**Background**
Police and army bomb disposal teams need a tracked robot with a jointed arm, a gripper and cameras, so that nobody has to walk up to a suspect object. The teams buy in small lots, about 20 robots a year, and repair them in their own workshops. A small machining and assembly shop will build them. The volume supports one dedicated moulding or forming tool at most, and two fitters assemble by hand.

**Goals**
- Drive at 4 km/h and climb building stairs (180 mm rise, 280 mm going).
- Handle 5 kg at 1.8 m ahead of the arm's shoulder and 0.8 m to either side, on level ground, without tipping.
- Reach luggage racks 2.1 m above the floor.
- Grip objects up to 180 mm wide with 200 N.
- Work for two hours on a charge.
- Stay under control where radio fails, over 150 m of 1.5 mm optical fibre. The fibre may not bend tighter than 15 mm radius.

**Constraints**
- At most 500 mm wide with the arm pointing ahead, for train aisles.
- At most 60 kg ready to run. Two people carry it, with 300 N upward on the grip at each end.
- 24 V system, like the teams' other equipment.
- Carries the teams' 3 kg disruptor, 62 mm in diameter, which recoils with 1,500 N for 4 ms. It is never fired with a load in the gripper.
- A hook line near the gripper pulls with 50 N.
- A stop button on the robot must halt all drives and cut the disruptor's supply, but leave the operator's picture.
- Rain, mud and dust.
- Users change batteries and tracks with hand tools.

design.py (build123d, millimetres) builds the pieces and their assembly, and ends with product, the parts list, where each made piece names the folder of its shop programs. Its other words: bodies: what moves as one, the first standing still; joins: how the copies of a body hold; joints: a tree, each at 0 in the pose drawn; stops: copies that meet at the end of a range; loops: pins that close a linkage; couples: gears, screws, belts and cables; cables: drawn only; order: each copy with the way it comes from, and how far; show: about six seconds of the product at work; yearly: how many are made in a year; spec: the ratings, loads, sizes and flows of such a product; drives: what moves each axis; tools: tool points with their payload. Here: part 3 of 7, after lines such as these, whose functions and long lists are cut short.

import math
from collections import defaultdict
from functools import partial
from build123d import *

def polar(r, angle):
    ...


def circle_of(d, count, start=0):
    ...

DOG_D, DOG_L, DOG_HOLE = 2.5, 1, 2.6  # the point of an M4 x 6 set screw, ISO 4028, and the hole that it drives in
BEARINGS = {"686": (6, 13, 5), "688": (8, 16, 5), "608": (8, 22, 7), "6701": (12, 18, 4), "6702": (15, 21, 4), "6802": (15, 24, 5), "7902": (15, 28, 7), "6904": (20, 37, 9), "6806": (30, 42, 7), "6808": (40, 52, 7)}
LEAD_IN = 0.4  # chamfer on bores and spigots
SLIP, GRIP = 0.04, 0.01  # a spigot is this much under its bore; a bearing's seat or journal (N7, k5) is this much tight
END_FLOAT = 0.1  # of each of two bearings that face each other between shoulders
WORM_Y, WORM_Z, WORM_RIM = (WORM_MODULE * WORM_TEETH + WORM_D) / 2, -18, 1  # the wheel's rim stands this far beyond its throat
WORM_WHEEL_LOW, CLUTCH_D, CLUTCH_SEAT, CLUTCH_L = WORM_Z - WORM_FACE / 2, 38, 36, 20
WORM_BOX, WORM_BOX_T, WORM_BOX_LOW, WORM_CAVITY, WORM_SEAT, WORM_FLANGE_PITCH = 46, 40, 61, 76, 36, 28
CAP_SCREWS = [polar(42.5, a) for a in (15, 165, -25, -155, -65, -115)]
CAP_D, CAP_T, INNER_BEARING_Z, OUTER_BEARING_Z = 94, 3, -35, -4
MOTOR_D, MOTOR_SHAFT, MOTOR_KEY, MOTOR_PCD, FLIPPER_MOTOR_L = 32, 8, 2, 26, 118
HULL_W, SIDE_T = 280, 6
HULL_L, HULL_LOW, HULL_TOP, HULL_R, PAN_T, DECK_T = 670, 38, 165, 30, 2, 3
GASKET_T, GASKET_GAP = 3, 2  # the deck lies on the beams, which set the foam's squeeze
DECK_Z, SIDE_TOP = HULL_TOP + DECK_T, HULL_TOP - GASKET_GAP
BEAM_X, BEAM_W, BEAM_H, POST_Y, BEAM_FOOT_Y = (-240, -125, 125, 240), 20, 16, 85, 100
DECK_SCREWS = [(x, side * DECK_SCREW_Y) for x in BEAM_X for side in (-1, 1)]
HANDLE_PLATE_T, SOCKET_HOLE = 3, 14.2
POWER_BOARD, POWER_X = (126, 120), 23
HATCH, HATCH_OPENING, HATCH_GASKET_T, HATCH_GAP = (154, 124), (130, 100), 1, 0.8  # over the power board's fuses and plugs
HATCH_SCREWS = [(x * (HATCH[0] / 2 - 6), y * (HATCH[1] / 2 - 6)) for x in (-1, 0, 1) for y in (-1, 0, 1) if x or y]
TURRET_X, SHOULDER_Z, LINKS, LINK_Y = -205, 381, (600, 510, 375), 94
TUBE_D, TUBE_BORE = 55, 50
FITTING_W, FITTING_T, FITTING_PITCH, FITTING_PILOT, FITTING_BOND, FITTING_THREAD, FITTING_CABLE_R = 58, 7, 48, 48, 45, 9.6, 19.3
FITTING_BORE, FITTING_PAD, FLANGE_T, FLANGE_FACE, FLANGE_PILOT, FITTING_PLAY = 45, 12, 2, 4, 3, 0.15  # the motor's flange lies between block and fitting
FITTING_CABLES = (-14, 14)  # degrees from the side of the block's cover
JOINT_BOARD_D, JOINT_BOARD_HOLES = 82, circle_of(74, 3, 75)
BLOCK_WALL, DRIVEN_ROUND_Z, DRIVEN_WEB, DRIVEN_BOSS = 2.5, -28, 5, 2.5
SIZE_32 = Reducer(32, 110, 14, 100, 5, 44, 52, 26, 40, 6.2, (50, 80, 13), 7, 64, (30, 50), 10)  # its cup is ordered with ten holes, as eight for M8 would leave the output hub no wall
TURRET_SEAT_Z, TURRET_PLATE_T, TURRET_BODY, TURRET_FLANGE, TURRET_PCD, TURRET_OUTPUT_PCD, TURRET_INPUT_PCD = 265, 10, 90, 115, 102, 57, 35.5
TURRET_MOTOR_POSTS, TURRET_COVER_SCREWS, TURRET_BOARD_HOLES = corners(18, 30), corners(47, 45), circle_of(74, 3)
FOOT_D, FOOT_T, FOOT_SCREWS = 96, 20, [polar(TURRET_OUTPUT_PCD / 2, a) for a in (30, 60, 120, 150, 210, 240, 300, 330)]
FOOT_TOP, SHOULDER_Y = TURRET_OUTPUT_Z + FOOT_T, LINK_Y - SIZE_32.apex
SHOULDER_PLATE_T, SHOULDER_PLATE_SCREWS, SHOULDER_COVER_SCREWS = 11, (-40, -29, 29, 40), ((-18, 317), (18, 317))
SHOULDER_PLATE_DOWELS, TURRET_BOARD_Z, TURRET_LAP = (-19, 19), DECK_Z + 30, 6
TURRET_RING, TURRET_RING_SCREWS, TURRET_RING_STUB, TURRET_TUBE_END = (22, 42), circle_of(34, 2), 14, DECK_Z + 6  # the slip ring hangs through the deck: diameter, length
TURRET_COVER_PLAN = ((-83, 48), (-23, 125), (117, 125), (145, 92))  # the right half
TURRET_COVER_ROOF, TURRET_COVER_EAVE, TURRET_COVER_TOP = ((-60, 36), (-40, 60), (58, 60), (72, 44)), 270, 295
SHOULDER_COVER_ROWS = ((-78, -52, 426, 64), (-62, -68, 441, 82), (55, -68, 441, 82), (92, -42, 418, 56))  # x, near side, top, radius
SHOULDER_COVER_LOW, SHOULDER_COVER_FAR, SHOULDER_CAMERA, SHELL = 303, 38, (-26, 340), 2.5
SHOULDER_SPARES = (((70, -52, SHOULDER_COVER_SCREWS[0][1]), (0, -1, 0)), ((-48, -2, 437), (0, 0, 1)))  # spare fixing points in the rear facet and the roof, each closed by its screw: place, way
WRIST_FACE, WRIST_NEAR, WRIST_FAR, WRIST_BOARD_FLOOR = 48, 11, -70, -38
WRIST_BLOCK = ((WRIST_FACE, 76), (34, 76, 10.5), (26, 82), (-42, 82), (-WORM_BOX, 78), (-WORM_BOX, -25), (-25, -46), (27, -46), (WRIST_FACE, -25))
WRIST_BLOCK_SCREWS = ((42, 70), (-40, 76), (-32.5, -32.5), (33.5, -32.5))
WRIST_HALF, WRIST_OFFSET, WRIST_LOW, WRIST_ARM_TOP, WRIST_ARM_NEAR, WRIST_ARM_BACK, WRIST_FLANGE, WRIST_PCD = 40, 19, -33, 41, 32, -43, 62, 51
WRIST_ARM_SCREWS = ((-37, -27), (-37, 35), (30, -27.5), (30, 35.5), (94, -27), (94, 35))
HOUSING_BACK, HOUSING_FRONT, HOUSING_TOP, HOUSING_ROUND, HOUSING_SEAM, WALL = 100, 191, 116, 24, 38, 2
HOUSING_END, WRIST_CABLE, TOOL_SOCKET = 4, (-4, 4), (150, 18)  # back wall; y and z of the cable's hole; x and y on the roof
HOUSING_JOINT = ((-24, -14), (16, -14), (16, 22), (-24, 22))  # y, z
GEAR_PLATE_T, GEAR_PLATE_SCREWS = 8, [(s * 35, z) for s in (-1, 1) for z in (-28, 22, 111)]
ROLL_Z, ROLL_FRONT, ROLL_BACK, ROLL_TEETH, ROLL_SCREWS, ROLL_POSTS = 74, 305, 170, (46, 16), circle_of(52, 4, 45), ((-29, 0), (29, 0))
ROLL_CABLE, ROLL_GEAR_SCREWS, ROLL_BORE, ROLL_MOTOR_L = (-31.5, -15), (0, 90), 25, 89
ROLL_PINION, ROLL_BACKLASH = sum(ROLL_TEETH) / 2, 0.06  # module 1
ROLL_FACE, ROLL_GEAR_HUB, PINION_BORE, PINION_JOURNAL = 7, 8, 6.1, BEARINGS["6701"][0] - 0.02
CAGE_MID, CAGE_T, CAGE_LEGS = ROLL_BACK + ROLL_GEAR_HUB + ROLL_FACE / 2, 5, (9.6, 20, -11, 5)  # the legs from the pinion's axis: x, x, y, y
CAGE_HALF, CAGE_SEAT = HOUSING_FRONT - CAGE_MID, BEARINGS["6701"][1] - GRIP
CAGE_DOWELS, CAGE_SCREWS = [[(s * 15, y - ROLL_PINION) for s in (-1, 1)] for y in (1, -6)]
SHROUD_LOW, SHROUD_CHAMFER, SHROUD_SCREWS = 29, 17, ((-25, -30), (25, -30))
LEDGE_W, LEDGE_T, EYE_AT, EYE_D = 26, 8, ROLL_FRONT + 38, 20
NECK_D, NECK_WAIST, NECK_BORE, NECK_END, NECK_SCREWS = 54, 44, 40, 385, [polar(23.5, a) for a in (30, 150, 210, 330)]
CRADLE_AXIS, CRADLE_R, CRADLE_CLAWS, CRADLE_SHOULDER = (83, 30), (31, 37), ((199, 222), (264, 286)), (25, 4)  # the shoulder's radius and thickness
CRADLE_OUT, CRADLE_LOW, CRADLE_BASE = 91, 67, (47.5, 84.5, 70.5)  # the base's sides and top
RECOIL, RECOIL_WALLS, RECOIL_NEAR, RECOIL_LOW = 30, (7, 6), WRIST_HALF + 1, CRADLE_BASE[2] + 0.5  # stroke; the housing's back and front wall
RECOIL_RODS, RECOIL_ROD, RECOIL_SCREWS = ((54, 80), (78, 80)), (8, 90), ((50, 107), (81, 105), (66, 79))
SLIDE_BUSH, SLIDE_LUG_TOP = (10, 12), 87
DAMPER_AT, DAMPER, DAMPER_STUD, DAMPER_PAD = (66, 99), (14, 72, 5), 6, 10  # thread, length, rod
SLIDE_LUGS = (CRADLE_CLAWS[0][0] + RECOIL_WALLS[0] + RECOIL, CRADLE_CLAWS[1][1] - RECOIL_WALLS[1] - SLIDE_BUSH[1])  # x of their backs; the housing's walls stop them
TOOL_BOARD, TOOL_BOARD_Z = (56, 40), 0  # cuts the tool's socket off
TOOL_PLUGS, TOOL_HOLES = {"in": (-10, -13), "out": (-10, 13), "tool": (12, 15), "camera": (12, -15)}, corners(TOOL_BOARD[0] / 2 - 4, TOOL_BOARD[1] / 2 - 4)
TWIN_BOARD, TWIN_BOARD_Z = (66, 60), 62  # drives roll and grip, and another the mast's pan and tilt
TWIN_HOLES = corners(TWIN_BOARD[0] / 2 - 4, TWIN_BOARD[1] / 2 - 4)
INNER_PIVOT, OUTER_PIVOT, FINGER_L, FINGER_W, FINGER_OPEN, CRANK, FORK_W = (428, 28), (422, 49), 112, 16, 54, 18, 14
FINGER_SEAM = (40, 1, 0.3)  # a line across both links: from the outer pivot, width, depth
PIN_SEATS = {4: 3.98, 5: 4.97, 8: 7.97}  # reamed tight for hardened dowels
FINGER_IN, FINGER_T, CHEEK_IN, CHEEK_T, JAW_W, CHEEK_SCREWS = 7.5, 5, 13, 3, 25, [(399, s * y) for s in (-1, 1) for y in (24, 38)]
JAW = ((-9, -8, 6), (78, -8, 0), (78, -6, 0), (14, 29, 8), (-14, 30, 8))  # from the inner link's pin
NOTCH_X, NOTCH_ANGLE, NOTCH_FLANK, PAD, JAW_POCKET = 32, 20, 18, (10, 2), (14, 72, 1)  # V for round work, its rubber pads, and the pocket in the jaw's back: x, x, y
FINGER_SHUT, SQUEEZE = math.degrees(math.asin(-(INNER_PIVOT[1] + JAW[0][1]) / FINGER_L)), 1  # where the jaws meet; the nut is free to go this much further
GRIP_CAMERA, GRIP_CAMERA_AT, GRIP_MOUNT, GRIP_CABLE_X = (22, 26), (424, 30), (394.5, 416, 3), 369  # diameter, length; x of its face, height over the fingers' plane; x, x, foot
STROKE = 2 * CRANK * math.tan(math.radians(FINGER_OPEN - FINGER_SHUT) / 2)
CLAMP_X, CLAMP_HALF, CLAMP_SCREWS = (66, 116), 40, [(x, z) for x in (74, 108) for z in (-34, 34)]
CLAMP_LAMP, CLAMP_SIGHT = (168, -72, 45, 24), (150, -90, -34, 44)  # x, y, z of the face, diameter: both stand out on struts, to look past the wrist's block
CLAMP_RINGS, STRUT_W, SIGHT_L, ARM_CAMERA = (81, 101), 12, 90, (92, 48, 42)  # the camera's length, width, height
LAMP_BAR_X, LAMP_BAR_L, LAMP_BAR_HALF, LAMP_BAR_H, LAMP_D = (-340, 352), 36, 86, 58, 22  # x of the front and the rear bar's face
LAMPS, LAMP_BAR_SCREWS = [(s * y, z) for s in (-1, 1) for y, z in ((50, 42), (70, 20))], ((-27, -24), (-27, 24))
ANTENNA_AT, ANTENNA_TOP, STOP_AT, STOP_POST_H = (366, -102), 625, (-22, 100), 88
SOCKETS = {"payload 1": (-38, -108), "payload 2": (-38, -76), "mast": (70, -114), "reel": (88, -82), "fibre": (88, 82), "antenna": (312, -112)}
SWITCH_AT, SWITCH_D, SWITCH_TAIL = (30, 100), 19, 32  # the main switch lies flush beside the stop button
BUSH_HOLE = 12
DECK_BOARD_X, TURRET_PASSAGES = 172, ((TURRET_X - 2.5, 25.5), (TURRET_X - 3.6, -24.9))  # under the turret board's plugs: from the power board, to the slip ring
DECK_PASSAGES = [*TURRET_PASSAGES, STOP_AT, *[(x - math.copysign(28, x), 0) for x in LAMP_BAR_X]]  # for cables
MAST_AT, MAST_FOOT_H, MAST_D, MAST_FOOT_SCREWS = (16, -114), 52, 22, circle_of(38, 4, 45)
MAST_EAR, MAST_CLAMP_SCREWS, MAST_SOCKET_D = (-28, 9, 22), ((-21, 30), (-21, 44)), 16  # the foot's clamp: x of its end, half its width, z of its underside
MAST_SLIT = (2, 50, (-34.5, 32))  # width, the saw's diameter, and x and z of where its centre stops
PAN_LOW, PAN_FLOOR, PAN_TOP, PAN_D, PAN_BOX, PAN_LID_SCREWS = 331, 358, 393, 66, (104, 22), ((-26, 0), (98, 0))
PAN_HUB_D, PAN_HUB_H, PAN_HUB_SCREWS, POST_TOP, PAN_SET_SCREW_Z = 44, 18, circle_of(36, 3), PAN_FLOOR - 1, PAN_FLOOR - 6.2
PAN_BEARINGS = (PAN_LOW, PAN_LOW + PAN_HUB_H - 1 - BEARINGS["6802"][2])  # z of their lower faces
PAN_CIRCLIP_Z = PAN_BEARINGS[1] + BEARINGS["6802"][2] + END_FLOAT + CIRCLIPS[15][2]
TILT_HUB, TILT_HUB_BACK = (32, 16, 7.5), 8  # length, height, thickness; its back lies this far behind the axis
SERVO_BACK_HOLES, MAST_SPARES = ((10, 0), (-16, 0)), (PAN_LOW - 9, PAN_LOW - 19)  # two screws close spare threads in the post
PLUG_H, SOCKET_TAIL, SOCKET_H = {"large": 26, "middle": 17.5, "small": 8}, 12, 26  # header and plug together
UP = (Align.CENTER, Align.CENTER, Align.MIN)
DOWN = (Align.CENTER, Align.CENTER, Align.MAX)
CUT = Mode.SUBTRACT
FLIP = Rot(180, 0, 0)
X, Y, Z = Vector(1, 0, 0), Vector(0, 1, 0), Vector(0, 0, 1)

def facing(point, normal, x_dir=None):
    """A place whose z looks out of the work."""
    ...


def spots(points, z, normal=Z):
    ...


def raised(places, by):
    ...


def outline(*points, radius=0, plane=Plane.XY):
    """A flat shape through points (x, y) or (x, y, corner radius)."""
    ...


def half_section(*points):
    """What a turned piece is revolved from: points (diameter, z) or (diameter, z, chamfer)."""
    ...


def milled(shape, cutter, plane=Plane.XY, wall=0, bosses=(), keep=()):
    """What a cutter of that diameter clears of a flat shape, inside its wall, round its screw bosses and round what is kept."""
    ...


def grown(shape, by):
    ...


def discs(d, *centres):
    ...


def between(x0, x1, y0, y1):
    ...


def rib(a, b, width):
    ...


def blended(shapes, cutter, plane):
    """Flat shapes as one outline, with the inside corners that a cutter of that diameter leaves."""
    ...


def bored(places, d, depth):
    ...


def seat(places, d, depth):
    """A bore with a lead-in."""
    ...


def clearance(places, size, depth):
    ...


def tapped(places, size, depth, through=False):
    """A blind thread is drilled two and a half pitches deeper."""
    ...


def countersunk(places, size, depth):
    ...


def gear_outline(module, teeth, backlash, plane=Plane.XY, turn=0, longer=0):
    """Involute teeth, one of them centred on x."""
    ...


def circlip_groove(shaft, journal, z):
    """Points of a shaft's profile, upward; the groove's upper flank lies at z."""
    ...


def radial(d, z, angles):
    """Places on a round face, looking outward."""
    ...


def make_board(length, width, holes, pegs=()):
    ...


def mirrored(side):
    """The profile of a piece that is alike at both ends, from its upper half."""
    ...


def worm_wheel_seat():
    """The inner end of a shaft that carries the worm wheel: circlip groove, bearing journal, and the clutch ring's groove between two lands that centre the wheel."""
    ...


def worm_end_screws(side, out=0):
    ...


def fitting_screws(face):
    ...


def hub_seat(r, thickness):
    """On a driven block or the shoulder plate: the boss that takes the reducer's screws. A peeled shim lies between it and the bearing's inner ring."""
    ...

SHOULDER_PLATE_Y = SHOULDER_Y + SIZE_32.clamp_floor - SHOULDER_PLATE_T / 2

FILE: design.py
def make_shoulder_plate():
    """In the shoulder's own frame: y points down, z along its axis."""
    floor, low = SIZE_32.clamp_floor, SHOULDER_Z - FOOT_TOP
    with BuildPart() as plate:
        extrude(outline((46, low), (12, low), (12, low - 30, 6), (-12, low - 30, 6), (-12, low), (-46, low), (-46, low - 20, 10), (-30, -32, 24), (30, -32, 24), (46, low - 20, 10), plane=Plane.XY.offset(floor)), -SHOULDER_PLATE_T, dir=Z)
        hub_seat(SIZE_32, SHOULDER_PLATE_T)
        tapped([facing((x, low, floor - SHOULDER_PLATE_T / 2), Y) for x in SHOULDER_PLATE_SCREWS], 5, 13)
        for d, depth in ((5.02, 6), (4.8, 7)):
            bored([facing((x, low, floor - SHOULDER_PLATE_T / 2), Y) for x in SHOULDER_PLATE_DOWELS], d, depth)
        tapped(spots([(x, SHOULDER_Z - z) for x, z in SHOULDER_COVER_SCREWS], floor), 4, SHOULDER_PLATE_T, through=True)
    return plate.part


def turret_plan(half, z, inset):
    with BuildSketch(Plane.XY.offset(z)) as shape:
        Polygon(*[(x, -y) for x, y in half], *half[::-1], align=None)
        if inset:
            offset(amount=-inset, kind=Kind.INTERSECTION)
        fillet(shape.vertices(), 9 - inset)
    return shape.sketch


def turret_room(wall, low):
    with BuildPart() as room:
        loft([turret_plan(TURRET_COVER_PLAN, low, wall), turret_plan(TURRET_COVER_PLAN, TURRET_COVER_EAVE - 1 - wall, wall), turret_plan(TURRET_COVER_ROOF, TURRET_COVER_TOP - wall, wall / 5)], ruled=True)
    return room.part


def make_turret_lap():
    """Part of the left half: it runs under the right one from skirt to skirt."""
    with BuildPart() as lap:
        add(turret_room(SHELL - 0.5, DECK_Z + GASKET_GAP))
        split(bisect_by=Plane(origin=-0.15 * Y, z_dir=-Y))
        add(turret_room(SHELL + 0.3, DECK_Z + GASKET_GAP))
        add(turret_room(2 * SHELL, DECK_Z), mode=CUT)
        Box(2 * HULL_L, 2 * TURRET_LAP, 2 * HULL_L, mode=Mode.INTERSECT)
    return lap.part


def make_turret_cover(side):
    """In halves, so that belt, motor and board are reached with the arm on. The skirt presses on a gasket; the lap is filled with non-setting sealant."""
    rows = ((TURRET_COVER_PLAN, DECK_Z + GASKET_GAP, 0), (TURRET_COVER_PLAN, TURRET_COVER_EAVE - 3, 0), (TURRET_COVER_PLAN, TURRET_COVER_EAVE + 1, 3), (TURRET_COVER_ROOF, TURRET_COVER_TOP, 0))
    with BuildPart() as cover:
        loft([turret_plan(*row) for row in rows], ruled=True)
        add(turret_room(SHELL, DECK_Z), mode=CUT)
        with Locations(*spots(TURRET_COVER_SCREWS, TURRET_SEAT_Z)):
            Cylinder(6.5, TURRET_COVER_TOP - TURRET_SEAT_Z - 2, align=UP)
        clearance(spots(TURRET_COVER_SCREWS, TURRET_COVER_TOP), 4, 40)
        bored(spots(TURRET_COVER_SCREWS, TURRET_COVER_TOP), 8.5, TURRET_COVER_TOP - TURRET_SEAT_Z - 4)
        split(bisect_by=Plane(origin=0.15 * side * Y, z_dir=side * Y))
        if side < 0:
            add(make_turret_lap())
        bored([Pos(0, 0, TURRET_COVER_TOP)], FOOT_D + 2, 12)
    return cover.part


def make_turret_gasket():
    """Closed-cell foam at its free thickness, stuck on the deck."""
    with BuildPart() as gasket:
        extrude(turret_plan(TURRET_COVER_PLAN, 0, 0), GASKET_T, dir=Z)
        extrude(turret_plan(TURRET_COVER_PLAN, 0, 4.5), GASKET_T, dir=Z, mode=CUT)
    return gasket.part


def make_v_ring():
    """It turns with the turret's foot, and its lip runs on the cover's roof at z = 0."""
    bore = FOOT_D - 2  # it is stretched over the foot
    with BuildPart() as seal:
        revolve(half_section((bore, 3), (FOOT_D + 3, 2.6), (FOOT_D + 11, -0.2), (FOOT_D + 12, 0.6), (FOOT_D + 5, 3.8), (FOOT_D + 11, 4.4), (FOOT_D + 8, 7.5), (bore, 7.5)), Axis.Z)
    return seal.part

def make_shoulder_cover():
    def section(x, near, top, r, wall=0):
        reach = 1 if wall else 0
        return outline((near + wall, SHOULDER_COVER_LOW - reach), (SHOULDER_COVER_FAR + reach, SHOULDER_COVER_LOW - reach), (SHOULDER_COVER_FAR + reach, top - wall), (near + wall, top - wall, r - wall), plane=Plane.YZ.offset(x))

    first, *middle, last = SHOULDER_COVER_ROWS
    plate, near = SHOULDER_PLATE_Y - SHOULDER_PLATE_T / 2, middle[0][1]
    lens = facing((first[0] - 5, *SHOULDER_CAMERA), -X)
    with BuildPart() as cover:
        loft([section(*row) for row in SHOULDER_COVER_ROWS], ruled=True)
        loft([section(first[0] + SHELL, *first[1:], SHELL + 1), *[section(*row, SHELL + 0.5) for row in middle], section(last[0] - SHELL, *last[1:], SHELL + 0.5)], ruled=True, mode=CUT)
        mouths = [facing((x, near, z), -Y) for x, z in SHOULDER_COVER_SCREWS]
        with Locations(*raised(mouths, -1)):
            Cylinder(6.5, plate - near - 1, align=DOWN)
        clearance(mouths, 4, plate - near)
        bored(mouths, 8.5, plate - near - 4)
        with Locations(*(spares := [facing(*spare) for spare in SHOULDER_SPARES])):
            Cylinder(5.5, 11, align=DOWN)
            Cylinder(5.5, 1.5, align=UP)
            Cylinder(3.5, 12, align=UP, mode=CUT)
        bored(spares, 2.2, 11)
        with Locations(lens):  # bezel of the turret's camera
            Cylinder(17, 18, align=DOWN)
        seat([lens], 22, 18)
    return cover.part


# Wrist
def make_wrist_block():
    plan, far, barrel = outline(*WRIST_BLOCK, radius=3), Plane.XY.offset(WRIST_FAR), (WORM_Y - 17, WORM_Y + 17)
    pad = lambda thick, less=0: between(WRIST_FACE - thick, WRIST_FACE, WORM_Y - FITTING_W / 2 + less, WORM_Y + FITTING_W / 2)
    board_screws = [tuple((WRIST_BOARD * Pos(*p)).position)[:2] for p in JOINT_BOARD_HOLES]
    drum = [discs(WORM_CAVITY + 2 * BLOCK_WALL, (0, 0)), discs(9, *CAP_SCREWS), pad(FITTING_PAD + 1)]
    with BuildPart() as block:
        extrude(outline(*WRIST_BLOCK, radius=3, plane=far), -28 - WRIST_FAR, dir=Z)
        extrude(blended(drum, 12, Plane.XY.offset(WRIST_NEAR)), WRIST_FAR / 2 - WRIST_NEAR, dir=Z)
        extrude(blended([*drum, plan & between(-WORM_BOX, WRIST_FACE, barrel[0], 2 * WORM_Y)], 12, Plane.XY.offset(WORM_Z + 17)), WRIST_FAR / 2 - WORM_Z - 17, dir=Z)
        seat([Pos(0, 0, WRIST_NEAR)], WORM_CAVITY, WRIST_NEAR + 28)
        room = partial(milled, plan, 12, far, WALL, WRIST_BLOCK_SCREWS)
        extrude(room([pad(10, 2)]), WRIST_BOARD_FLOOR - WRIST_FAR, dir=Z, mode=CUT)  # for the driver board
        extrude(room([discs(48, (0, 0)), discs(8, *board_screws), between(-60, 60, barrel[0] - 12, 90)]), -30.5 - WRIST_FAR, dir=Z, mode=CUT)
        extrude(room([pad(FITTING_PAD + 1), between(-60, 60, -60, barrel[1])]), WORM_Z + 17 - WALL - WRIST_FAR, dir=Z, mode=CUT)  # the cable's way past the worm
        seat([Pos(0, 0, -28)], BEARINGS["6806"][1] - GRIP, -28 - INNER_BEARING_Z)
        bored([Pos(0, 0, WRIST_BOARD_FLOOR) * FLIP], BEARINGS["6806"][1] - 2, 12)
        face = facing((WRIST_FACE, WORM_Y, WORM_Z), X, Y)
        seat([face], FITTING_PILOT, FLANGE_PILOT + 0.3)  # the motor's flange bears on the block's face alone
        bored([face], BEARINGS["7902"][1] - GRIP, WRIST_FACE)
        seat([facing((-WORM_BOX, WORM_Y, WORM_Z), -X)], BEARINGS["7902"][1] - GRIP, WORM_BOX)
        bored([face * Pos(*polar(FITTING_CABLE_R, a)) for a in FITTING_CABLES], 6.5, 24)
        tapped(fitting_screws(face)[:2], 4, FITTING_THREAD)
        tapped(fitting_screws(face)[2:], 4, FITTING_PAD + 1, through=True)
        tapped(worm_end_screws(-1), 3, 7)
        tapped(spots(CAP_SCREWS, WRIST_NEAR), 4, 9)
        tapped(spots(WRIST_BLOCK_SCREWS, WRIST_FAR, -Z), 3, 7)
        tapped([WRIST_BOARD * at for at in spots(JOINT_BOARD_HOLES, 0)], 3, 5.5)
    return block.part


WRIST_BOARD = Pos(0, 0, WRIST_BOARD_FLOOR) * FLIP * Rot(0, 0, -105)


def make_wrist_shaft():
    low, top = INNER_BEARING_Z - 4, WRIST_OFFSET + 4
    with BuildPart() as shaft:
        revolve(half_section((8, low - 3.5), (10, low - 3.5), (10, low), *worm_wheel_seat(), (40 + GRIP, top - 8), (WRIST_FLANGE - SLIP, top - 8), (WRIST_FLANGE - SLIP, top, LEAD_IN),
                             (34, top, 1), (34, 0), (29, OUTER_BEARING_Z), (29, WORM_WHEEL_LOW + 5), (24, WORM_WHEEL_LOW + 2), (24, low + 2), (8, low + 2)), Axis.Z)
        tapped(spots(circle_of(WRIST_PCD, 6), top), 5, 8, through=True)
    return shaft.part


WRIST_ARM_EDGE = ((WRIST_ARM_BACK, WRIST_LOW + 2, 8), (30, WRIST_LOW, 60), (HOUSING_BACK, WRIST_LOW + 1, 0.5), (HOUSING_BACK, WRIST_ARM_TOP, 0.5), (WRIST_ARM_BACK, WRIST_ARM_TOP, 8))
SIDEWAYS = Plane.XZ  # x forward, y up, z toward the right


def make_wrist_arm():
    far, near = SIDEWAYS.offset(WRIST_HALF), SIDEWAYS.offset(-WRIST_ARM_NEAR)
    with BuildPart() as arm:
        extrude(outline(*WRIST_ARM_EDGE, plane=far), WRIST_HALF + WRIST_ARM_NEAR, dir=Y)
        ribs = [between(HOUSING_BACK - 8, HOUSING_BACK, z - 4.5, z + 4.5) for _, z in HOUSING_JOINT[1:3]] + [between(HOUSING_BACK - HOUSING_END, HOUSING_BACK, WRIST_LOW, WRIST_ARM_TOP)]
        room = partial(milled, outline(*WRIST_ARM_EDGE), 12, near, WALL, WRIST_ARM_SCREWS)
        extrude(room(ribs), WRIST_HALF + WRIST_ARM_NEAR - 8, dir=-Y, mode=CUT)
        extrude(room([*ribs, discs(WRIST_FLANGE + 6, (0, 0)), between(-50, 10, -50, 50)]), WRIST_HALF + WRIST_ARM_NEAR - WALL, dir=-Y, mode=CUT)
        seat([facing((0, -WRIST_HALF, 0), -Y)], WRIST_FLANGE, 4)
        bored([facing((0, -WRIST_HALF, 0), -Y)], 24, 8)
        clearance([far.location * at for at in spots(circle_of(WRIST_PCD, 6), 0)], 5, 8)
        tapped([facing((x, WRIST_ARM_NEAR, z), Y) for x, z in WRIST_ARM_SCREWS], 3, 7)
        tapped([facing((HOUSING_BACK, y, z), X) for y, z in HOUSING_JOINT], 5, 8, through=True)
        bored([facing((HOUSING_BACK, *WRIST_CABLE), X)], 20, 8)
    return arm.part


def wrist_front(x):
    return outline(*[(y, z) for y, z in ((-WRIST_HALF, WRIST_LOW), (WRIST_HALF, WRIST_LOW), (WRIST_HALF, HOUSING_TOP), (-WRIST_HALF, HOUSING_TOP))], radius=3, plane=Plane.YZ.offset(x))


def make_wrist_housing():
    length, inner = HOUSING_FRONT - HOUSING_BACK, WRIST_HALF - WALL
    with BuildPart() as housing:
        extrude(wrist_front(HOUSING_BACK), length, dir=X)
        extrude(outline((HOUSING_BACK, WRIST_LOW - 1), (HOUSING_FRONT + 1, WRIST_LOW - 1), (HOUSING_FRONT + 1, HOUSING_TOP), (HOUSING_BACK, HOUSING_TOP, HOUSING_ROUND), plane=SIDEWAYS), WRIST_HALF + 1, both=True, mode=Mode.INTERSECT)
        extrude(outline((HOUSING_BACK - 1, WRIST_HALF - 7), (HOUSING_BACK + 7, WRIST_HALF + 1), (HOUSING_BACK - 1, WRIST_HALF + 1)), HOUSING_TOP, both=True, mode=CUT)  # chamfer down to the arm's cover
        for left, top, depth in ((inner, HOUSING_TOP - WALL, length - HOUSING_ROUND + 4), (inner, HOUSING_TOP - 7, length - 11), (inner, HOUSING_TOP - 16, length - 7), (inner - 3, HOUSING_TOP - 16, length - HOUSING_END)):
            extrude(milled(between(-inner, left, WRIST_LOW + WALL, top), 16, Plane.YZ.offset(HOUSING_FRONT), bosses=GEAR_PLATE_SCREWS), depth, dir=-X, mode=CUT)
        with Locations((HOUSING_BACK + length / 2, WRIST_HALF, HOUSING_SEAM)):  # seam between the upper and the lower box
            Box(length + 2, 1.6, 3.2, mode=CUT)
        tapped([facing((HOUSING_FRONT, y, z), X) for y, z in GEAR_PLATE_SCREWS], 4, 9)
        clearance([facing((HOUSING_BACK, y, z), -X) for y, z in HOUSING_JOINT], 5, HOUSING_END)
        bored([facing((HOUSING_BACK, *WRIST_CABLE), -X)], 20, HOUSING_END)
        bored([Pos(*TOOL_SOCKET, HOUSING_TOP)], 8.2, WALL)
        tapped([facing((HOUSING_BACK + HOUSING_END, y, TWIN_BOARD_Z + z), X) for y, z in TWIN_HOLES], 3, HOUSING_END, through=True)
    return housing.part


def make_twin_driver_board():
    return make_board(*TWIN_BOARD, TWIN_HOLES)


def on_roll(x):
    """On the roll axis: z forward, y up."""
    return facing((x, 0, ROLL_Z), X, Y)


ROLL_MOTOR_SCREWS = [(x, y - ROLL_PINION) for x, y in circle_of(17, 4, 45)]


def on_ear(points, forward=0):
    return [facing((HOUSING_FRONT + forward, y, z), -X) for y, z in points]


def make_gear_plate():
    """Its ear carries the recoil mount."""
    front, back = on_roll(HOUSING_FRONT + GEAR_PLATE_T), on_roll(HOUSING_FRONT)
    posts = [(y, TOOL_BOARD_Z + z) for y, z in TOOL_HOLES]
    with BuildPart() as plate:
        ear = ((WRIST_HALF, RECOIL_LOW + 0.5, 6.2), (CRADLE_OUT - 4, RECOIL_LOW + 0.5), (CRADLE_OUT - 4, HOUSING_TOP - 8), (CRADLE_OUT - 12, HOUSING_TOP))
        extrude(outline((-WRIST_HALF, HOUSING_TOP), (-WRIST_HALF, WRIST_LOW), (WRIST_HALF, WRIST_LOW), *ear, radius=3, plane=Plane.YZ.offset(HOUSING_FRONT)), GEAR_PLATE_T, dir=X)
        lower = between(WALL - WRIST_HALF, WRIST_HALF - WALL, WRIST_LOW + WALL, SHROUD_LOW - 2)
        ribs = [rib(post, screw, 6) for post in posts for screw in GEAR_PLATE_SCREWS if post[1] < 0 and math.dist(post, screw) < 20]  # where the cutter has no way between two bosses
        extrude(milled(lower, 8, Plane.YZ.offset(HOUSING_FRONT), keep=[discs(12, *GEAR_PLATE_SCREWS), discs(8, *posts), *ribs]), GEAR_PLATE_T - WALL, dir=X, mode=CUT)
        tapped(on_ear(posts), 3, 4.5)
        seat([front], BEARINGS["6806"][1] - GRIP, GEAR_PLATE_T)
        bored([front * Pos(0, -ROLL_PINION)], 10, GEAR_PLATE_T)
        bored([front * Pos(*ROLL_CABLE)], 6, GEAR_PLATE_T)
        clearance([front * at for at in spots(ROLL_MOTOR_SCREWS, 0)], 2.5, GEAR_PLATE_T)
        bored([back * at for at in spots(ROLL_MOTOR_SCREWS, 0, -Z)], 5.2, 4)
        tapped([front * at for at in spots(ROLL_SCREWS, 0)], 4, GEAR_PLATE_T, through=True)
        tapped([front * at for at in spots([*ROLL_POSTS, *CAGE_SCREWS], 0)], 3, GEAR_PLATE_T, through=True)
        bored([front * at for at in spots(CAGE_DOWELS, 0)], PIN_SEATS[4], GEAR_PLATE_T)
        clearance([front * at for at in spots(SHROUD_SCREWS, 0)], 3, GEAR_PLATE_T)
        countersunk([facing((HOUSING_FRONT + GEAR_PLATE_T, y, z), X) for y, z in GEAR_PLATE_SCREWS], 4, GEAR_PLATE_T)
        clearance(on_ear(RECOIL_SCREWS), 4, GEAR_PLATE_T)
        bored(on_ear(RECOIL_RODS), RECOIL_ROD[0] + 0.02, GEAR_PLATE_T)
        tapped(on_ear([DAMPER_AT]), DAMPER[0], GEAR_PLATE_T, through=True)
    return plate.part


def make_roll_tube():
    back = HOUSING_FRONT + GEAR_PLATE_T
    with BuildPart() as tube:
        revolve(half_section((38, back - 2), (42 - SLIP, back - 2, 0.3), (42 - SLIP, back), (61, back), (61, back + 4), (38, back + 4), (38, ROLL_FRONT - 14), (48, ROLL_FRONT - 9), (48, ROLL_FRONT, LEAD_IN), (42 - GRIP, ROLL_FRONT, LEAD_IN),
                             (42 - GRIP, ROLL_FRONT - 7), (34, ROLL_FRONT - 7), (34, back + 1), (38, back + 1)), Axis.Z)
        bored(spots([(0, -ROLL_PINION)], back + 4), 22.6, 6)  # the roll motor lies here
        clearance(spots(ROLL_SCREWS, back + 4), 4, 4)
    return tube.part


def make_roll_shaft():
    """It slides through the front bearing as far as that one's own journal."""
    free, front = 30 - 0.02, ROLL_FRONT
    hollow = lambda z0, z1: [(NECK_BORE, z0), (NECK_D - 4, z0), (NECK_D - 4, z1), (NECK_BORE, z1)]
    with BuildPart() as shaft:
        revolve(half_section((ROLL_BORE, ROLL_BACK, LEAD_IN), (free, ROLL_BACK, LEAD_IN), (free, front - 8), (30 + GRIP, front - 7), (30 + GRIP, front), (33.6, front), (33.6, front + 1), (NECK_D, front + 1, 1), (NECK_D, front + 22, 1),
                             (NECK_WAIST, front + 22), (NECK_WAIST, front + 50), (NECK_D, front + 50, 1), (NECK_D, NECK_END, LEAD_IN), (NECK_BORE, NECK_END, LEAD_IN), *hollow(NECK_END - 10, front + 52), *hollow(front + 20, front + 5)[:3], (ROLL_BORE, front + 5)), Axis.Z)
        tapped(spots(NECK_SCREWS, NECK_END), 3, 7)
        bored(radial(30, ROLL_BACK + ROLL_GEAR_HUB / 2, ROLL_GEAR_SCREWS), DOG_HOLE, 5)
        bored(radial(NECK_D, GRIP_CABLE_X, [180]), 5, 4)  # for the grip camera's cable
    return shaft.part


def make_roll_gear():
    """Module 1; the hub with its set screws lies toward -z, and the boss bears on the inner ring of the shaft's bearing."""
    with BuildPart() as gear:
        extrude(gear_outline(1, ROLL_TEETH[0], ROLL_BACKLASH), ROLL_FACE, dir=Z)
        Cylinder(20, ROLL_GEAR_HUB, align=DOWN)
        Cylinder(16.8, HOUSING_FRONT - 1 - ROLL_BACK - ROLL_GEAR_HUB, align=UP)
        fillet([e for e in gear.edges().filter_by_position(Axis.Z, 0, ROLL_FACE) if e.is_closed], 0.8)
        Hole(15)
        tapped(radial(40, -ROLL_GEAR_HUB / 2, ROLL_GEAR_SCREWS), 4, 20, through=True)
    return gear.part


def make_roll_pinion():
    """It runs between two bearings, which take 340 N each at the peak and bear 530 N at rest. It floats on the motor's key, so that the motor's shaft only turns it."""
    shoulder = CAGE_HALF - CAGE_T
    end = shoulder + BEARINGS["6701"][2]
    with BuildPart() as pinion:
        extrude(gear_outline(1, ROLL_TEETH[1], ROLL_BACKLASH), ROLL_FACE / 2, both=True)
        revolve(mirrored([(0, end), (PINION_JOURNAL, end, 0.3), (PINION_JOURNAL, shoulder), (13.4, shoulder)]), Axis.Z)
        Box(PINION_BORE / 2 + 1, MOTOR_KEY, 2 * end, align=(Align.MIN, Align.CENTER, Align.CENTER), mode=CUT)
        Hole(PINION_BORE / 2)
    return pinion.part


def make_pinion_cage():
    """Two of these meet with their legs at z = 0, in the middle of the teeth; the roll axis is its z."""
    inner, outer, low, top = CAGE_LEGS
    low, top, floor = low - ROLL_PINION, top - ROLL_PINION, CAGE_HALF - CAGE_T
    with BuildPart() as cage:
        extrude(blended([grown(between(2 - outer, outer - 2, low + 2, top - 2), 2), discs(21, (0, -ROLL_PINION))], 8, Plane.XY), CAGE_HALF, dir=Z)
        Box(2 * inner, 4 * ROLL_PINION, 2 * floor, mode=CUT)
        bored([Pos(0, 0, CAGE_HALF)], BEARINGS["6806"][1] + 1, 1.2)  # the roll shaft's bearing stands out of the gear plate
        bored([Pos(0, -ROLL_PINION, floor) * FLIP], CAGE_SEAT, BEARINGS["6701"][2] + END_FLOAT)
        bored([Pos(0, -ROLL_PINION, CAGE_HALF)], 16, CAGE_T)
        bored(spots(CAGE_DOWELS, CAGE_HALF), 4.02, CAGE_HALF)
        clearance(spots(CAGE_SCREWS, CAGE_HALF), 3, CAGE_HALF)
    return cage.part


def make_tool_board():
    return make_board(*TOOL_BOARD, TOOL_HOLES)


def make_slip_ring_stator():
    with BuildPart() as stator:
        with BuildSketch():
            SlotOverall(68, 24)
        extrude(amount=-2)
        Cylinder(11, 20, align=UP)
        bored([Pos(0, 0, 20)], 8.1, 14)
        clearance(spots(ROLL_POSTS, 0), 3, 2)
    return stator.part


def make_slip_ring_rotor():
    with BuildPart() as rotor:
        revolve(half_section((0, 6.1), (8, 6.1), (8, 20.1), (ROLL_BORE - SLIP, 20.1), (ROLL_BORE - SLIP, 31, 0.5), (0, 31)), Axis.Z)
    return rotor.part


def make_roll_shroud():
    back, low = HOUSING_FRONT + GEAR_PLATE_T, SHROUD_LOW - ROLL_Z

    def section(inset, z):
        half, top, c = WRIST_HALF - inset, HOUSING_TOP - ROLL_Z - inset, SHROUD_CHAMFER - 0.6 * inset
        return outline((c - half, low + inset), (half - c, low + inset), (half, low + inset + c), (half, top - c), (half - c, top), (c - half, top), (-half, top - c), (-half, low + inset + c), radius=3, plane=Plane.XY.offset(z))

    with BuildPart() as shroud:
        loft([section(0, back), section(0, ROLL_FRONT - 8), section(5, ROLL_FRONT)], ruled=True)
        loft([section(2, back), section(2, ROLL_FRONT - 9), section(6, ROLL_FRONT - 2.5)], ruled=True, mode=CUT)
        for x, y in SHROUD_SCREWS:
            with Locations((x * 1.12, y * 1.14, back)):
                Cylinder(9, 14, align=UP)
        extrude(section(0, back), ROLL_FRONT - back, dir=Z, mode=Mode.INTERSECT)
        side = outline((low, ROLL_FRONT - 12), (low + 2 * LEDGE_T, ROLL_FRONT - 12), (low + 2 * LEDGE_T, ROLL_FRONT), (low + LEDGE_T, EYE_AT - 10), (low + LEDGE_T, EYE_AT + 8), (low + LEDGE_T / 2, NECK_END - 10), (low, NECK_END - 10), plane=Plane.YZ)
        extrude(side, LEDGE_W / 2, both=True)
        clearance([facing((0, low, EYE_AT), -Y)], 4, LEDGE_T)
        bored(spots(SHROUD_SCREWS, back, -Z), 2.2, 12)
        bored([Pos(0, 0, ROLL_FRONT)], 48.4, 5)
    return shroud.part


def make_eye_bolt():
    """Its collar bears at z = 0."""
    with BuildPart() as bolt:
        revolve(half_section((0, 2.5), (8, 2.5), (8, 0), (4, 0), (4, -LEDGE_T - 7, 0.4), (0, -LEDGE_T - 7)), Axis.Z)
        with Locations(facing((0, 0, EYE_D / 2 + 2), X)):
            Torus(EYE_D / 2, 1.5)
    return bolt.part


def make_tool_cradle():
    """Two claws take a disruptor's barrel, whose collar bears on the shoulder."""
    (y, z), (inner, outer), back, front, (near, far, top) = CRADLE_AXIS, CRADLE_R, CRADLE_CLAWS[0][0], CRADLE_CLAWS[1][1], CRADLE_BASE
    sector = outline((y - 60, z - 26), (y, z - 26), (CRADLE_OUT, z + inner - 6), (CRADLE_OUT, CRADLE_LOW), (y - 60, CRADLE_LOW))
    bed = (discs(2 * outer, CRADLE_AXIS) + between(y, CRADLE_OUT, z, CRADLE_LOW)) & sector
    with BuildPart() as cradle:
        with Locations((back, near, CRADLE_LOW)):
            Box(front - back, far - near, top - CRADLE_LOW, align=Align.MIN)
        for start, end in CRADLE_CLAWS:
            extrude(blended([between(near, CRADLE_OUT, CRADLE_LOW, top), bed], 12, Plane.YZ.offset(start)), end - start, dir=X)
        bored([facing((front, y, z), X)], 2 * inner, front - back - CRADLE_SHOULDER[1])
        bored([facing((front, y, z), X)], 2 * CRADLE_SHOULDER[0], front - back)
        with Locations(*[(x, near, top) for x in SLIDE_LUGS]):
            Box(SLIDE_BUSH[1], far - near, SLIDE_LUG_TOP - top, align=Align.MIN)
        with Locations((SLIDE_LUGS[0], DAMPER_AT[0] - DAMPER_PAD / 2, top)):  # the damper's rod is screwed into this pad
            Box(SLIDE_BUSH[1], DAMPER_PAD, DAMPER_AT[1] + DAMPER_PAD / 2 - top, align=Align.MIN)
        bored([facing((x, *at), -X) for x in SLIDE_LUGS for at in RECOIL_RODS], *SLIDE_BUSH)
        tapped([facing((SLIDE_LUGS[0], *DAMPER_AT), -X)], 4, SLIDE_BUSH[1], through=True)
    return cradle.part


def make_recoil_housing():
    """Open below; its end walls carry the rods and stop the cradle."""
    back, front, (back_wall, front_wall) = CRADLE_CLAWS[0][0], CRADLE_CLAWS[1][1], RECOIL_WALLS
    section = outline((RECOIL_NEAR, RECOIL_LOW), (CRADLE_OUT, RECOIL_LOW), (CRADLE_OUT, HOUSING_TOP - 6), (CRADLE_OUT - 6, HOUSING_TOP), (RECOIL_NEAR, HOUSING_TOP), plane=Plane.YZ.offset(back))
    with BuildPart() as housing:
        extrude(section, front - back, dir=X)
        for far, top in ((CRADLE_OUT - WALL, HOUSING_TOP - 7), (CRADLE_OUT - 7, HOUSING_TOP - WALL)):
            extrude(milled(between(back + back_wall, front - front_wall, RECOIL_NEAR + WALL, far), 8, Plane.XY.offset(RECOIL_LOW)), top - RECOIL_LOW, dir=Z, mode=CUT)
        bored(on_ear(RECOIL_RODS, GEAR_PLATE_T), RECOIL_ROD[0] + 0.02, back_wall)
        bored([facing((front, *at), X) for at in RECOIL_RODS], PIN_SEATS[RECOIL_ROD[0]], front_wall)
        clearance(on_ear([DAMPER_AT], GEAR_PLATE_T), DAMPER[0], back_wall)
        tapped(on_ear(RECOIL_SCREWS, GEAR_PLATE_T), 4, back_wall, through=True)
    return housing.part


def make_damper(rod):
    """z = 0 is the nose of its threaded body; the rod stands out by its stroke and 2 more."""
    (d, length, rod_d), out = DAMPER, RECOIL + 2
    with BuildPart() as damper:
        if rod:
            revolve(half_section((0, -12), (rod_d, -12), (rod_d, out), (4, out), (4, out + DAMPER_STUD, 0.4), (0, out + DAMPER_STUD)), Axis.Z)
        else:
            revolve(half_section((0, -length), (d, -length, 1), (d, 0, 1), (rod_d + 0.06, 0), (rod_d + 0.06, -12 - out), (0, -12 - out)), Axis.Z)
    return damper.part


# Gripper
def make_gripper_base():
    """On the neck's end, z forward; the cheeks are screwed to its two lugs."""
    with BuildPart() as base:
        with BuildSketch() as plan:
            Circle(NECK_D / 2)
            RectangleRounded(2 * CHEEK_IN, 90, 1)
            fillet([v for v in plan.vertices() if 1 < abs(v.Y) < 30], 4.2)
        extrude(amount=6)
        with BuildSketch():
            with Locations((0, -31), (0, 31)):
                RectangleRounded(2 * CHEEK_IN, 28, 1)
        extrude(amount=20)
        revolve(half_section((NECK_BORE - 5, 1), (NECK_BORE - SLIP, 1), (NECK_BORE - SLIP, -2), (NECK_BORE - 5, -2)), Axis.Z)  # pilot
        Hole(6)
        clearance(spots(NECK_SCREWS, 6), 3, 6)
        countersunk(spots(circle_of(20, 4, 45), 6), 3, 6)
        tapped([facing((CHEEK_IN, y, x - NECK_END), X) for x, y in CHEEK_SCREWS], 4, 2 * CHEEK_IN, through=True)
    return base.part


def both_sides(points):
    return [(x, s * y, *rest) for s in (1, -1) for x, y, *rest in points[::s]]


def make_gripper_cheek():
    with BuildPart() as cheek:
        with BuildSketch():
            add(outline(*both_sides(((464, 14, 20), (447, 40, 12), (434, 60, 10), (408, 60, 10), (394.5, 46, 4)))))
            with Locations(*both_sides([(INNER_PIVOT[0] - SQUEEZE / 2, INNER_PIVOT[1] - CRANK)])):  # these slots guide the nut, and stop it when open
                SlotCenterToCenter(STROKE + SQUEEZE, 4.2, mode=CUT)
        extrude(amount=CHEEK_T, dir=Z)
        bored(spots(both_sides([INNER_PIVOT, OUTER_PIVOT]), CHEEK_T), PIN_SEATS[5], CHEEK_T)
        clearance(spots(CHEEK_SCREWS, CHEEK_T), 4, CHEEK_T)
    return cheek.part


CRANK_ANGLE = -90 - (FINGER_OPEN + FINGER_SHUT) / 2


def finger_seam(forked):
    return FINGER_SEAM[0] + forked * Vector(KNUCKLE).dot(Vector(polar(1, FINGER_OPEN)))


def make_finger_link(forked):
    """From its pivot along x; the inner link has a fork for the nut's pin."""
    with BuildPart() as link:
        with BuildSketch():
            with Locations((FINGER_L / 2, 0)):
                SlotCenterToCenter(FINGER_L, FINGER_W)
            if forked:
                with Locations(Rot(0, 0, CRANK_ANGLE)):
                    Rectangle(CRANK + 6, FORK_W, align=(Align.MIN, Align.CENTER))
                with Locations(Rot(0, 0, CRANK_ANGLE) * Pos(CRANK + 5, 0)):
                    SlotCenterToCenter(11, 4.1, mode=CUT)
        extrude(amount=FINGER_T)
        with Locations(*[(finger_seam(forked), 0, z) for z in (0, FINGER_T)]):
            Box(FINGER_SEAM[1], FINGER_W + 2, 2 * FINGER_SEAM[2], mode=CUT)
        bored([Pos(0, 0, FINGER_T)], 5.05, FINGER_T)
        bored([Pos(FINGER_L, 0, FINGER_T)], PIN_SEATS[5], FINGER_T)
    return link.part


KNUCKLE = (OUTER_PIVOT[0] - INNER_PIVOT[0], OUTER_PIVOT[1] - INNER_PIVOT[1])


def notch_flanks():
    """Places on both flanks of a jaw's V, at the middle of its pads; z points at the work."""
    root = Vector(NOTCH_X, JAW[0][1] + polar(NOTCH_FLANK, NOTCH_ANGLE)[1])
    return [facing(root + Vector(*polar(NOTCH_FLANK / 2 - 1, -90 + side * (90 - NOTCH_ANGLE))), Vector(*polar(1, -90 - side * NOTCH_ANGLE)), Z) for side in (-1, 1)]


def make_jaw():
    """At 250 N the V holds a pipe against 6 N m, and its pads against a pull of 300 N."""
    (half, deep), face, (start, end, floor) = polar(NOTCH_FLANK + 3, NOTCH_ANGLE), JAW[0][1], JAW_POCKET
    root = face + polar(NOTCH_FLANK, NOTCH_ANGLE)[1]
    with BuildPart() as jaw:
        extrude(outline(*JAW), JAW_W / 2, both=True)
        extrude(outline((NOTCH_X - half, root - deep), (NOTCH_X + half, root - deep), (NOTCH_X, root, 6.2)), JAW_W, both=True, mode=CUT)
        for side in (-1, 1):  # the links lie in these steps
            extrude(outline((11, -12), (11, 6), (2, 34), (-20, 34), (-20, -12), plane=Plane.XY.offset(side * (FINGER_IN - 0.1))), side * JAW_W, dir=Z, mode=CUT)
        extrude(outline((start, 2 - JAW_W / 2), (end, 2 - JAW_W / 2), (end, JAW_W / 2 - 2), (start, JAW_W / 2 - 2), radius=4.2, plane=SIDEWAYS.offset(-floor)), 40, dir=Y, mode=CUT)
        bored(spots([(0, 0), KNUCKLE], JAW_W / 2), 5.05, JAW_W)
    return jaw.part


def make_jaw_pad():
    with BuildPart() as pad:
        with BuildSketch():
            RectangleRounded(JAW_W, PAD[0], 1)
        extrude(amount=PAD[1])
    return pad.part


def make_gripper_nut():
    with BuildPart() as nut:
        with BuildSketch(Plane.YZ):
            RectangleRounded(2 * (INNER_PIVOT[1] - CRANK) + 9, 2 * FINGER_IN - 0.4, 1)
        extrude(amount=6, both=True)
        tapped([facing((6, 0, 0), X)], 8, 12, through=True)
        bored(spots(both_sides([(0, INNER_PIVOT[1] - CRANK)]), FINGER_IN), PIN_SEATS[4], 2 * FINGER_IN)
    return nut.part


def make_lead_screw():
    with BuildPart() as screw:
        revolve(half_section((0, -9.05), (10, -9.05), (10, -6.05), (6, -6.05), (6, 8), (8, 9), (8, 68, 0.6), (0, 68)), Axis.Z)
    return screw.part


def make_grip_camera_mount():
    """In the fingers' frame, on a cheek and under two of its screws."""
    (back, front, foot), cheek, (screw_x, screw_y) = GRIP_MOUNT, CHEEK_IN + CHEEK_T, CHEEK_SCREWS[2]
    with BuildPart() as mount:
        with BuildSketch(Plane.XY.offset(cheek)):
            with Locations((screw_x, 0)):
                SlotCenterToCenter(2 * screw_y, 2 * (screw_x - back), rotation=90)
        extrude(amount=foot)
        with BuildSketch(Plane.YZ.offset(back)):
            with Locations((0, GRIP_CAMERA_AT[1])):
                Circle(GRIP_CAMERA[0] / 2 + SHELL)
            with Locations((0, cheek)):
                Rectangle(GRIP_CAMERA[0] - 4, GRIP_CAMERA_AT[1] - cheek, align=(Align.CENTER, Align.MIN))
        extrude(amount=front - back)
        lens = facing((GRIP_CAMERA_AT[0], 0, GRIP_CAMERA_AT[1]), X)
        bored([lens], GRIP_CAMERA[0] + 0.1, GRIP_CAMERA[1])
        bored([lens], 8, GRIP_CAMERA_AT[0] - back)
        clearance(spots(CHEEK_SCREWS[::2], cheek + foot), 4, foot)
    return mount.part


def make_clamp_half(side):
    """side 1 is the left half, which carries the camera; the right one holds a lamp and a thermal sight."""
    back, front = CLAMP_X
    with BuildPart() as half:
        with BuildSketch(Plane.YZ.offset(back)):
            add(outline((side * 0.5, -CLAMP_HALF), (side * 14, -CLAMP_HALF), (side * 14, -29), (side * CLAMP_HALF, -29), (side * CLAMP_HALF, 29), (side * 14, 29), (side * 14, CLAMP_HALF), (side * 0.5, CLAMP_HALF), radius=2) if side > 0 else
                outline((-0.5, -CLAMP_HALF), (-14, -CLAMP_HALF), (-36, -22), (-32, 20), (-18, CLAMP_HALF), (-0.5, CLAMP_HALF), radius=2))
            Circle(TUBE_D / 2, mode=CUT)
        extrude(amount=front - back, dir=X)
        if side > 0:
            extrude(outline((3, CLAMP_HALF - 1), (14, CLAMP_HALF - 1), (22, 54), (22, 62), (-14, 62), (-14, 56), (3, 52), radius=1, plane=Plane.YZ.offset(back + 14)), front - back - 28, dir=X)
            clearance([facing((x, 14, z), Y) for x, z in CLAMP_SCREWS], 3, 14)
            clearance([Pos((back + front) / 2, -8, 62)], 4, 10)
            bored([Pos((back + front) / 2, -8, 57)], 8.5, 8)
        else:
            with BuildSketch(Plane.YZ.offset(CLAMP_RINGS[0])):
                for _, y, z, d in (CLAMP_LAMP, CLAMP_SIGHT):
                    with Locations((y / 2, z / 2)):
                        Rectangle(math.hypot(y, z), STRUT_W, rotation=math.degrees(math.atan2(z, y)))
                    with Locations((y, z)):
                        Circle(d / 2 + SHELL)
                        Circle(d / 2 + 0.05, mode=CUT)
                Circle(TUBE_D / 2, mode=CUT)
            extrude(amount=CLAMP_RINGS[1] - CLAMP_RINGS[0])
            bored([facing((x, -0.5, z), Y) for x, z in CLAMP_SCREWS], 2.2, 11)
    return half.part

def make_sight():
    d = CLAMP_SIGHT[3]
    with BuildPart() as sight:
        revolve(half_section((0, -2), (d - 8, -2), (d - 5, 0), (d, 0, 1), (d, 20 - SIGHT_L), (24, 8 - SIGHT_L), (24, -SIGHT_L, 1), (0, -SIGHT_L)), Axis.Z)
    return sight.part


def make_box_camera(length, width, height):
    """It looks along x; its foot's thread is at the origin."""
    with BuildPart() as camera:
        with Locations((-0.2 * length, 0, 0)):
            Box(length, width, height, align=UP)
        chamfer(camera.edges().filter_by(Axis.X), 3)
        seat([facing((0.3 * length, 0, height / 2), X)], 0.62 * height, 3)
        bored([FLIP], 4, 6)
    return camera.part


# Deck fittings
def lamp_bar_frame(x):
    return Pos(x, 0, DECK_Z) * Rot(0, 0, 0 if x > 0 else 180)


def stop_screws():
    return [(STOP_AT[0] + x, STOP_AT[1] + y) for x, y in circle_of(38, 2)]


def make_deck():
    end, (ax, ay) = HULL_L / 2, ANTENNA_AT
    with BuildPart() as deck:
        extrude(outline((-end, -HULL_W / 2, 2), (end, -HULL_W / 2, 2), (end, ay - 12, 4), (ax + 12, ay - 12, 10), (ax + 12, ay + 12, 10), (end, ay + 12, 4), (end, HULL_W / 2, 2), (-end, HULL_W / 2, 2)), DECK_T, dir=Z)
        bars = [tuple((lamp_bar_frame(x) * Pos(*p)).position)[:2] for x in LAMP_BAR_X for p in LAMP_BAR_SCREWS]
        clearance(spots([*DECK_SCREWS, *bars, *stop_screws()], DECK_T), 3, DECK_T)
        clearance(spots([(MAST_AT[0] + x, MAST_AT[1] + y) for x, y in MAST_FOOT_SCREWS], DECK_T), 4, DECK_T)
        clearance(spots([*[(x, s * POST_Y) for x in BEAM_X for s in (-1, 1)], ANTENNA_AT], DECK_T), 6, DECK_T)
        tapped(spots([(TURRET_X + x, y) for x, y in TURRET_BOARD_HOLES + TURRET_RING_SCREWS] + [(DECK_BOARD_X + x, y) for x, y in TWIN_HOLES], DECK_T), 3, DECK_T, through=True)
        bored(spots(DECK_PASSAGES, DECK_T), BUSH_HOLE, DECK_T)
        bored(spots(SOCKETS.values(), DECK_T), SOCKET_HOLE, DECK_T)
        bored(spots([SOCKETS["mast"]], DECK_T), MAST_SOCKET_D + 0.2, DECK_T)
        bored([Pos(TURRET_X, 0, DECK_T)], TURRET_RING[0] + 0.3, DECK_T)
        with BuildSketch():
            with Locations((POWER_X, 0)):
                RectangleRounded(*HATCH_OPENING, 8)
        extrude(amount=DECK_T, mode=CUT)
        tapped(spots([(POWER_X + x, y) for x, y in HATCH_SCREWS], DECK_T), 3, DECK_T, through=True)
        bored(spots([SWITCH_AT], DECK_T), SWITCH_D + 0.2, DECK_T)
    return deck.part


def make_hatch(thickness, opening=None):
    """The lid over the fuses, or with an opening its gasket."""
    with BuildPart() as hatch:
        with BuildSketch():
            RectangleRounded(*HATCH, 6)
            if opening:
                RectangleRounded(*opening, 8, mode=CUT)
        extrude(amount=thickness)
        clearance(spots(HATCH_SCREWS, thickness), 3, thickness)
    return hatch.part


def make_lamp_bar():
    """Its face lies on x = 0 and looks along +x."""
    edge = ((-LAMP_BAR_HALF, 0), (LAMP_BAR_HALF, 0), (LAMP_BAR_HALF, 32), (60, LAMP_BAR_H), (-60, LAMP_BAR_H), (-LAMP_BAR_HALF, 32))
    with BuildPart() as bar:
        extrude(outline(*edge, radius=6, plane=Plane.YZ), -LAMP_BAR_L, dir=X)
        with Locations((-16, -LAMP_BAR_HALF, 4), (-16, LAMP_BAR_HALF, 4)):  # the lamps stand free here, to cool
            Box(22, 2 * (LAMP_BAR_HALF - 35), LAMP_BAR_H, align=UP, mode=CUT)
        bored([facing((0, y, z), X) for y, z in [*LAMPS, (0, 32)]], LAMP_D + 0.1, 29)
        with Locations((-26, 0, 0)):
            Box(14, 30, LAMP_BAR_H - 4, align=UP, mode=CUT)
        extrude(outline((-78, 14), (78, 14), (78, 30), (56, 52), (-56, 52), (-78, 30), radius=3, plane=Plane.YZ.offset(-29)), -5, dir=X, mode=CUT)  # the lamps' leads lie here
        bored(spots([(-28, 0)], 0, -Z), BUSH_HOLE + 6, 2)  # over the cable bush; it also drains here
        bored(spots(LAMP_BAR_SCREWS, 0, -Z), 2.2, 12)
    return bar.part


def make_antenna():
    top = ANTENNA_TOP - DECK_Z
    with BuildPart() as whip:
        revolve(half_section((0, 0), (18, 0), (18, 14), (13, 14), (13, 42), (18, 42), (18, 60, 1), (11, 60), (11, 130), (8, 150), (8, top, 2), (0, top)), Axis.Z)
        bored([FLIP], 6, 10)
    return whip.part


def make_socket(d=14, height=SOCKET_H, tail=SOCKET_TAIL):
    with BuildPart() as socket:
        revolve(half_section((0, -tail), (d, -tail), (d, 0), (d + 6, 0), (d + 6, 3), (d + 3, 3), (d + 3, height, 1.5), (0, height)), Axis.Z)
    return socket.part


def make_main_switch():
    with BuildPart() as switch:
        revolve(half_section((0, -SWITCH_TAIL), (SWITCH_D - 2, -SWITCH_TAIL), (SWITCH_D - 2, -20), (SWITCH_D, -20), (SWITCH_D, 0), (SWITCH_D + 3, 0), (SWITCH_D + 3, 2, 1), (SWITCH_D - 3, 2), (SWITCH_D - 3, 1.6), (0, 1.6)), Axis.Z)
    return switch.part


def make_stop_post():
    with BuildPart() as post:
        revolve(half_section((31, 0), (46, 0), (46, STOP_POST_H, 6), (22.3, STOP_POST_H), (22.3, STOP_POST_H - 4), (31, STOP_POST_H - 4)), Axis.Z)
        bored(spots(circle_of(38, 2), 0, -Z), 2.2, 12)
    return post.part


def make_stop_button():
    with BuildPart() as button:
        revolve(half_section((0, -40), (22, -40), (22, 0), (29, 0), (29, 8), (20, 8), (20, 13), (40, 13), (40, 26, 3), (0, 26)), Axis.Z)
    return button.part


# Mast
def make_mast_foot():
    """Two screws draw its slit ear shut on the post."""
    end, half, low = MAST_EAR
    column = discs(MAST_D + 8, (0, 0))
    with BuildPart() as foot:
        extrude(blended([column, outline((end, -half, 2), (0, -half), (0, half), (end, half, 2))], 12, Plane.XY), MAST_FOOT_H, dir=Z)
        with Locations((-MAST_D / 2 - 4, 0, 0)):
            Box(MAST_D, 2 * MAST_D, low, align=(Align.MAX, Align.CENTER, Align.MIN), mode=CUT)
        Cylinder(24, 8, align=UP)
        seat([Pos(0, 0, MAST_FOOT_H)], MAST_D, MAST_FOOT_H - 8)
        Hole(6)
        width, saw, (x, z) = MAST_SLIT
        with BuildSketch(Plane.XZ):
            with Locations((x, z + saw / 2)):
                SlotCenterToCenter(saw, saw, rotation=90)
        extrude(amount=width / 2, both=True, mode=CUT)
        tapped(spots(MAST_FOOT_SCREWS, 8), 4, 8, through=True)
        clearance(mast_clamp_screws(), 4, half)
        tapped(raised(mast_clamp_screws(), -half), 4, half, through=True)
    return foot.part


def mast_clamp_screws():
    return [facing((x, -MAST_EAR[1], z), -Y) for x, z in MAST_CLAMP_SCREWS]


def mast_spares(foot=0):
    return [facing((0, (SLIP - MAST_D) / 2, z - foot), -Y) for z in MAST_SPARES]


def make_mast_post():
    """z = 0 stands in the foot. The head's weight rests on the shoulder under its journal."""
    foot = DECK_Z + 8
    top, shoulder, journal = POST_TOP - foot, PAN_LOW - foot, BEARINGS["6802"][0] - 0.02
    groove = circlip_groove(15, journal, PAN_CIRCLIP_Z - foot)
    with BuildPart() as post:
        revolve(half_section((16, 0), (MAST_D - SLIP, 0, LEAD_IN), (MAST_D - SLIP, shoulder - 1, LEAD_IN), (17.5, shoulder - 1), (17.5, shoulder), (journal, shoulder), *groove, (journal, top, LEAD_IN),
                             (6, top, 0.3), (6, top - 60), (16, top - 60)), Axis.Z)
        tapped(radial(journal, PAN_SET_SCREW_Z - foot, [180]), 4, journal / 2, through=True)
        tapped(mast_spares(foot), 3, MAST_D / 2, through=True)
    return post.part


def make_pan_hub():
    """z = 0 is its lower face. Its two bearings carry the head, so the motor's shaft only turns it: 50 N against the camera put 700 N on each, which bears 1250 N at rest."""
    bore, width = BEARINGS["6802"][1] - GRIP, BEARINGS["6802"][2]
    upper = PAN_BEARINGS[1] - PAN_LOW
    with BuildPart() as hub:
        revolve(half_section((bore, 0, LEAD_IN), (PAN_HUB_D, 0, 2), (PAN_HUB_D, PAN_HUB_H, LEAD_IN), (bore, PAN_HUB_H, LEAD_IN), (bore, upper), (22, upper), (22, width), (bore, width)), Axis.Z)
        tapped(spots(PAN_HUB_SCREWS, PAN_HUB_H), 3, 9)
    return hub.part


def make_tilt_hub():
    """On the tilt axis, y toward the head's back. It is glued into the head's wall, and its set screw bears on the flat of the motor's shaft; 1 N m loads the nylon round it with 1 MPa."""
    with BuildPart() as hub:
        extrude(tilt_hub_outline(0), TILT_HUB[2])
        seat([FLIP], 6, TILT_HUB[2])
        tapped([tilt_set_screw(TILT_HUB_BACK)], 4, TILT_HUB_BACK, through=True)
    return hub.part


def tilt_hub_outline(play, plane=Plane.XY):
    length, height, _ = TILT_HUB
    with BuildSketch(plane) as shape:
        with Locations((0, TILT_HUB_BACK - length / 2)):
            RectangleRounded(height + 2 * play, length + 2 * play, 3 + play)
    return shape.sketch


def tilt_set_screw(out):
    return facing((0, out, TILT_HUB[2] / 2), Y)
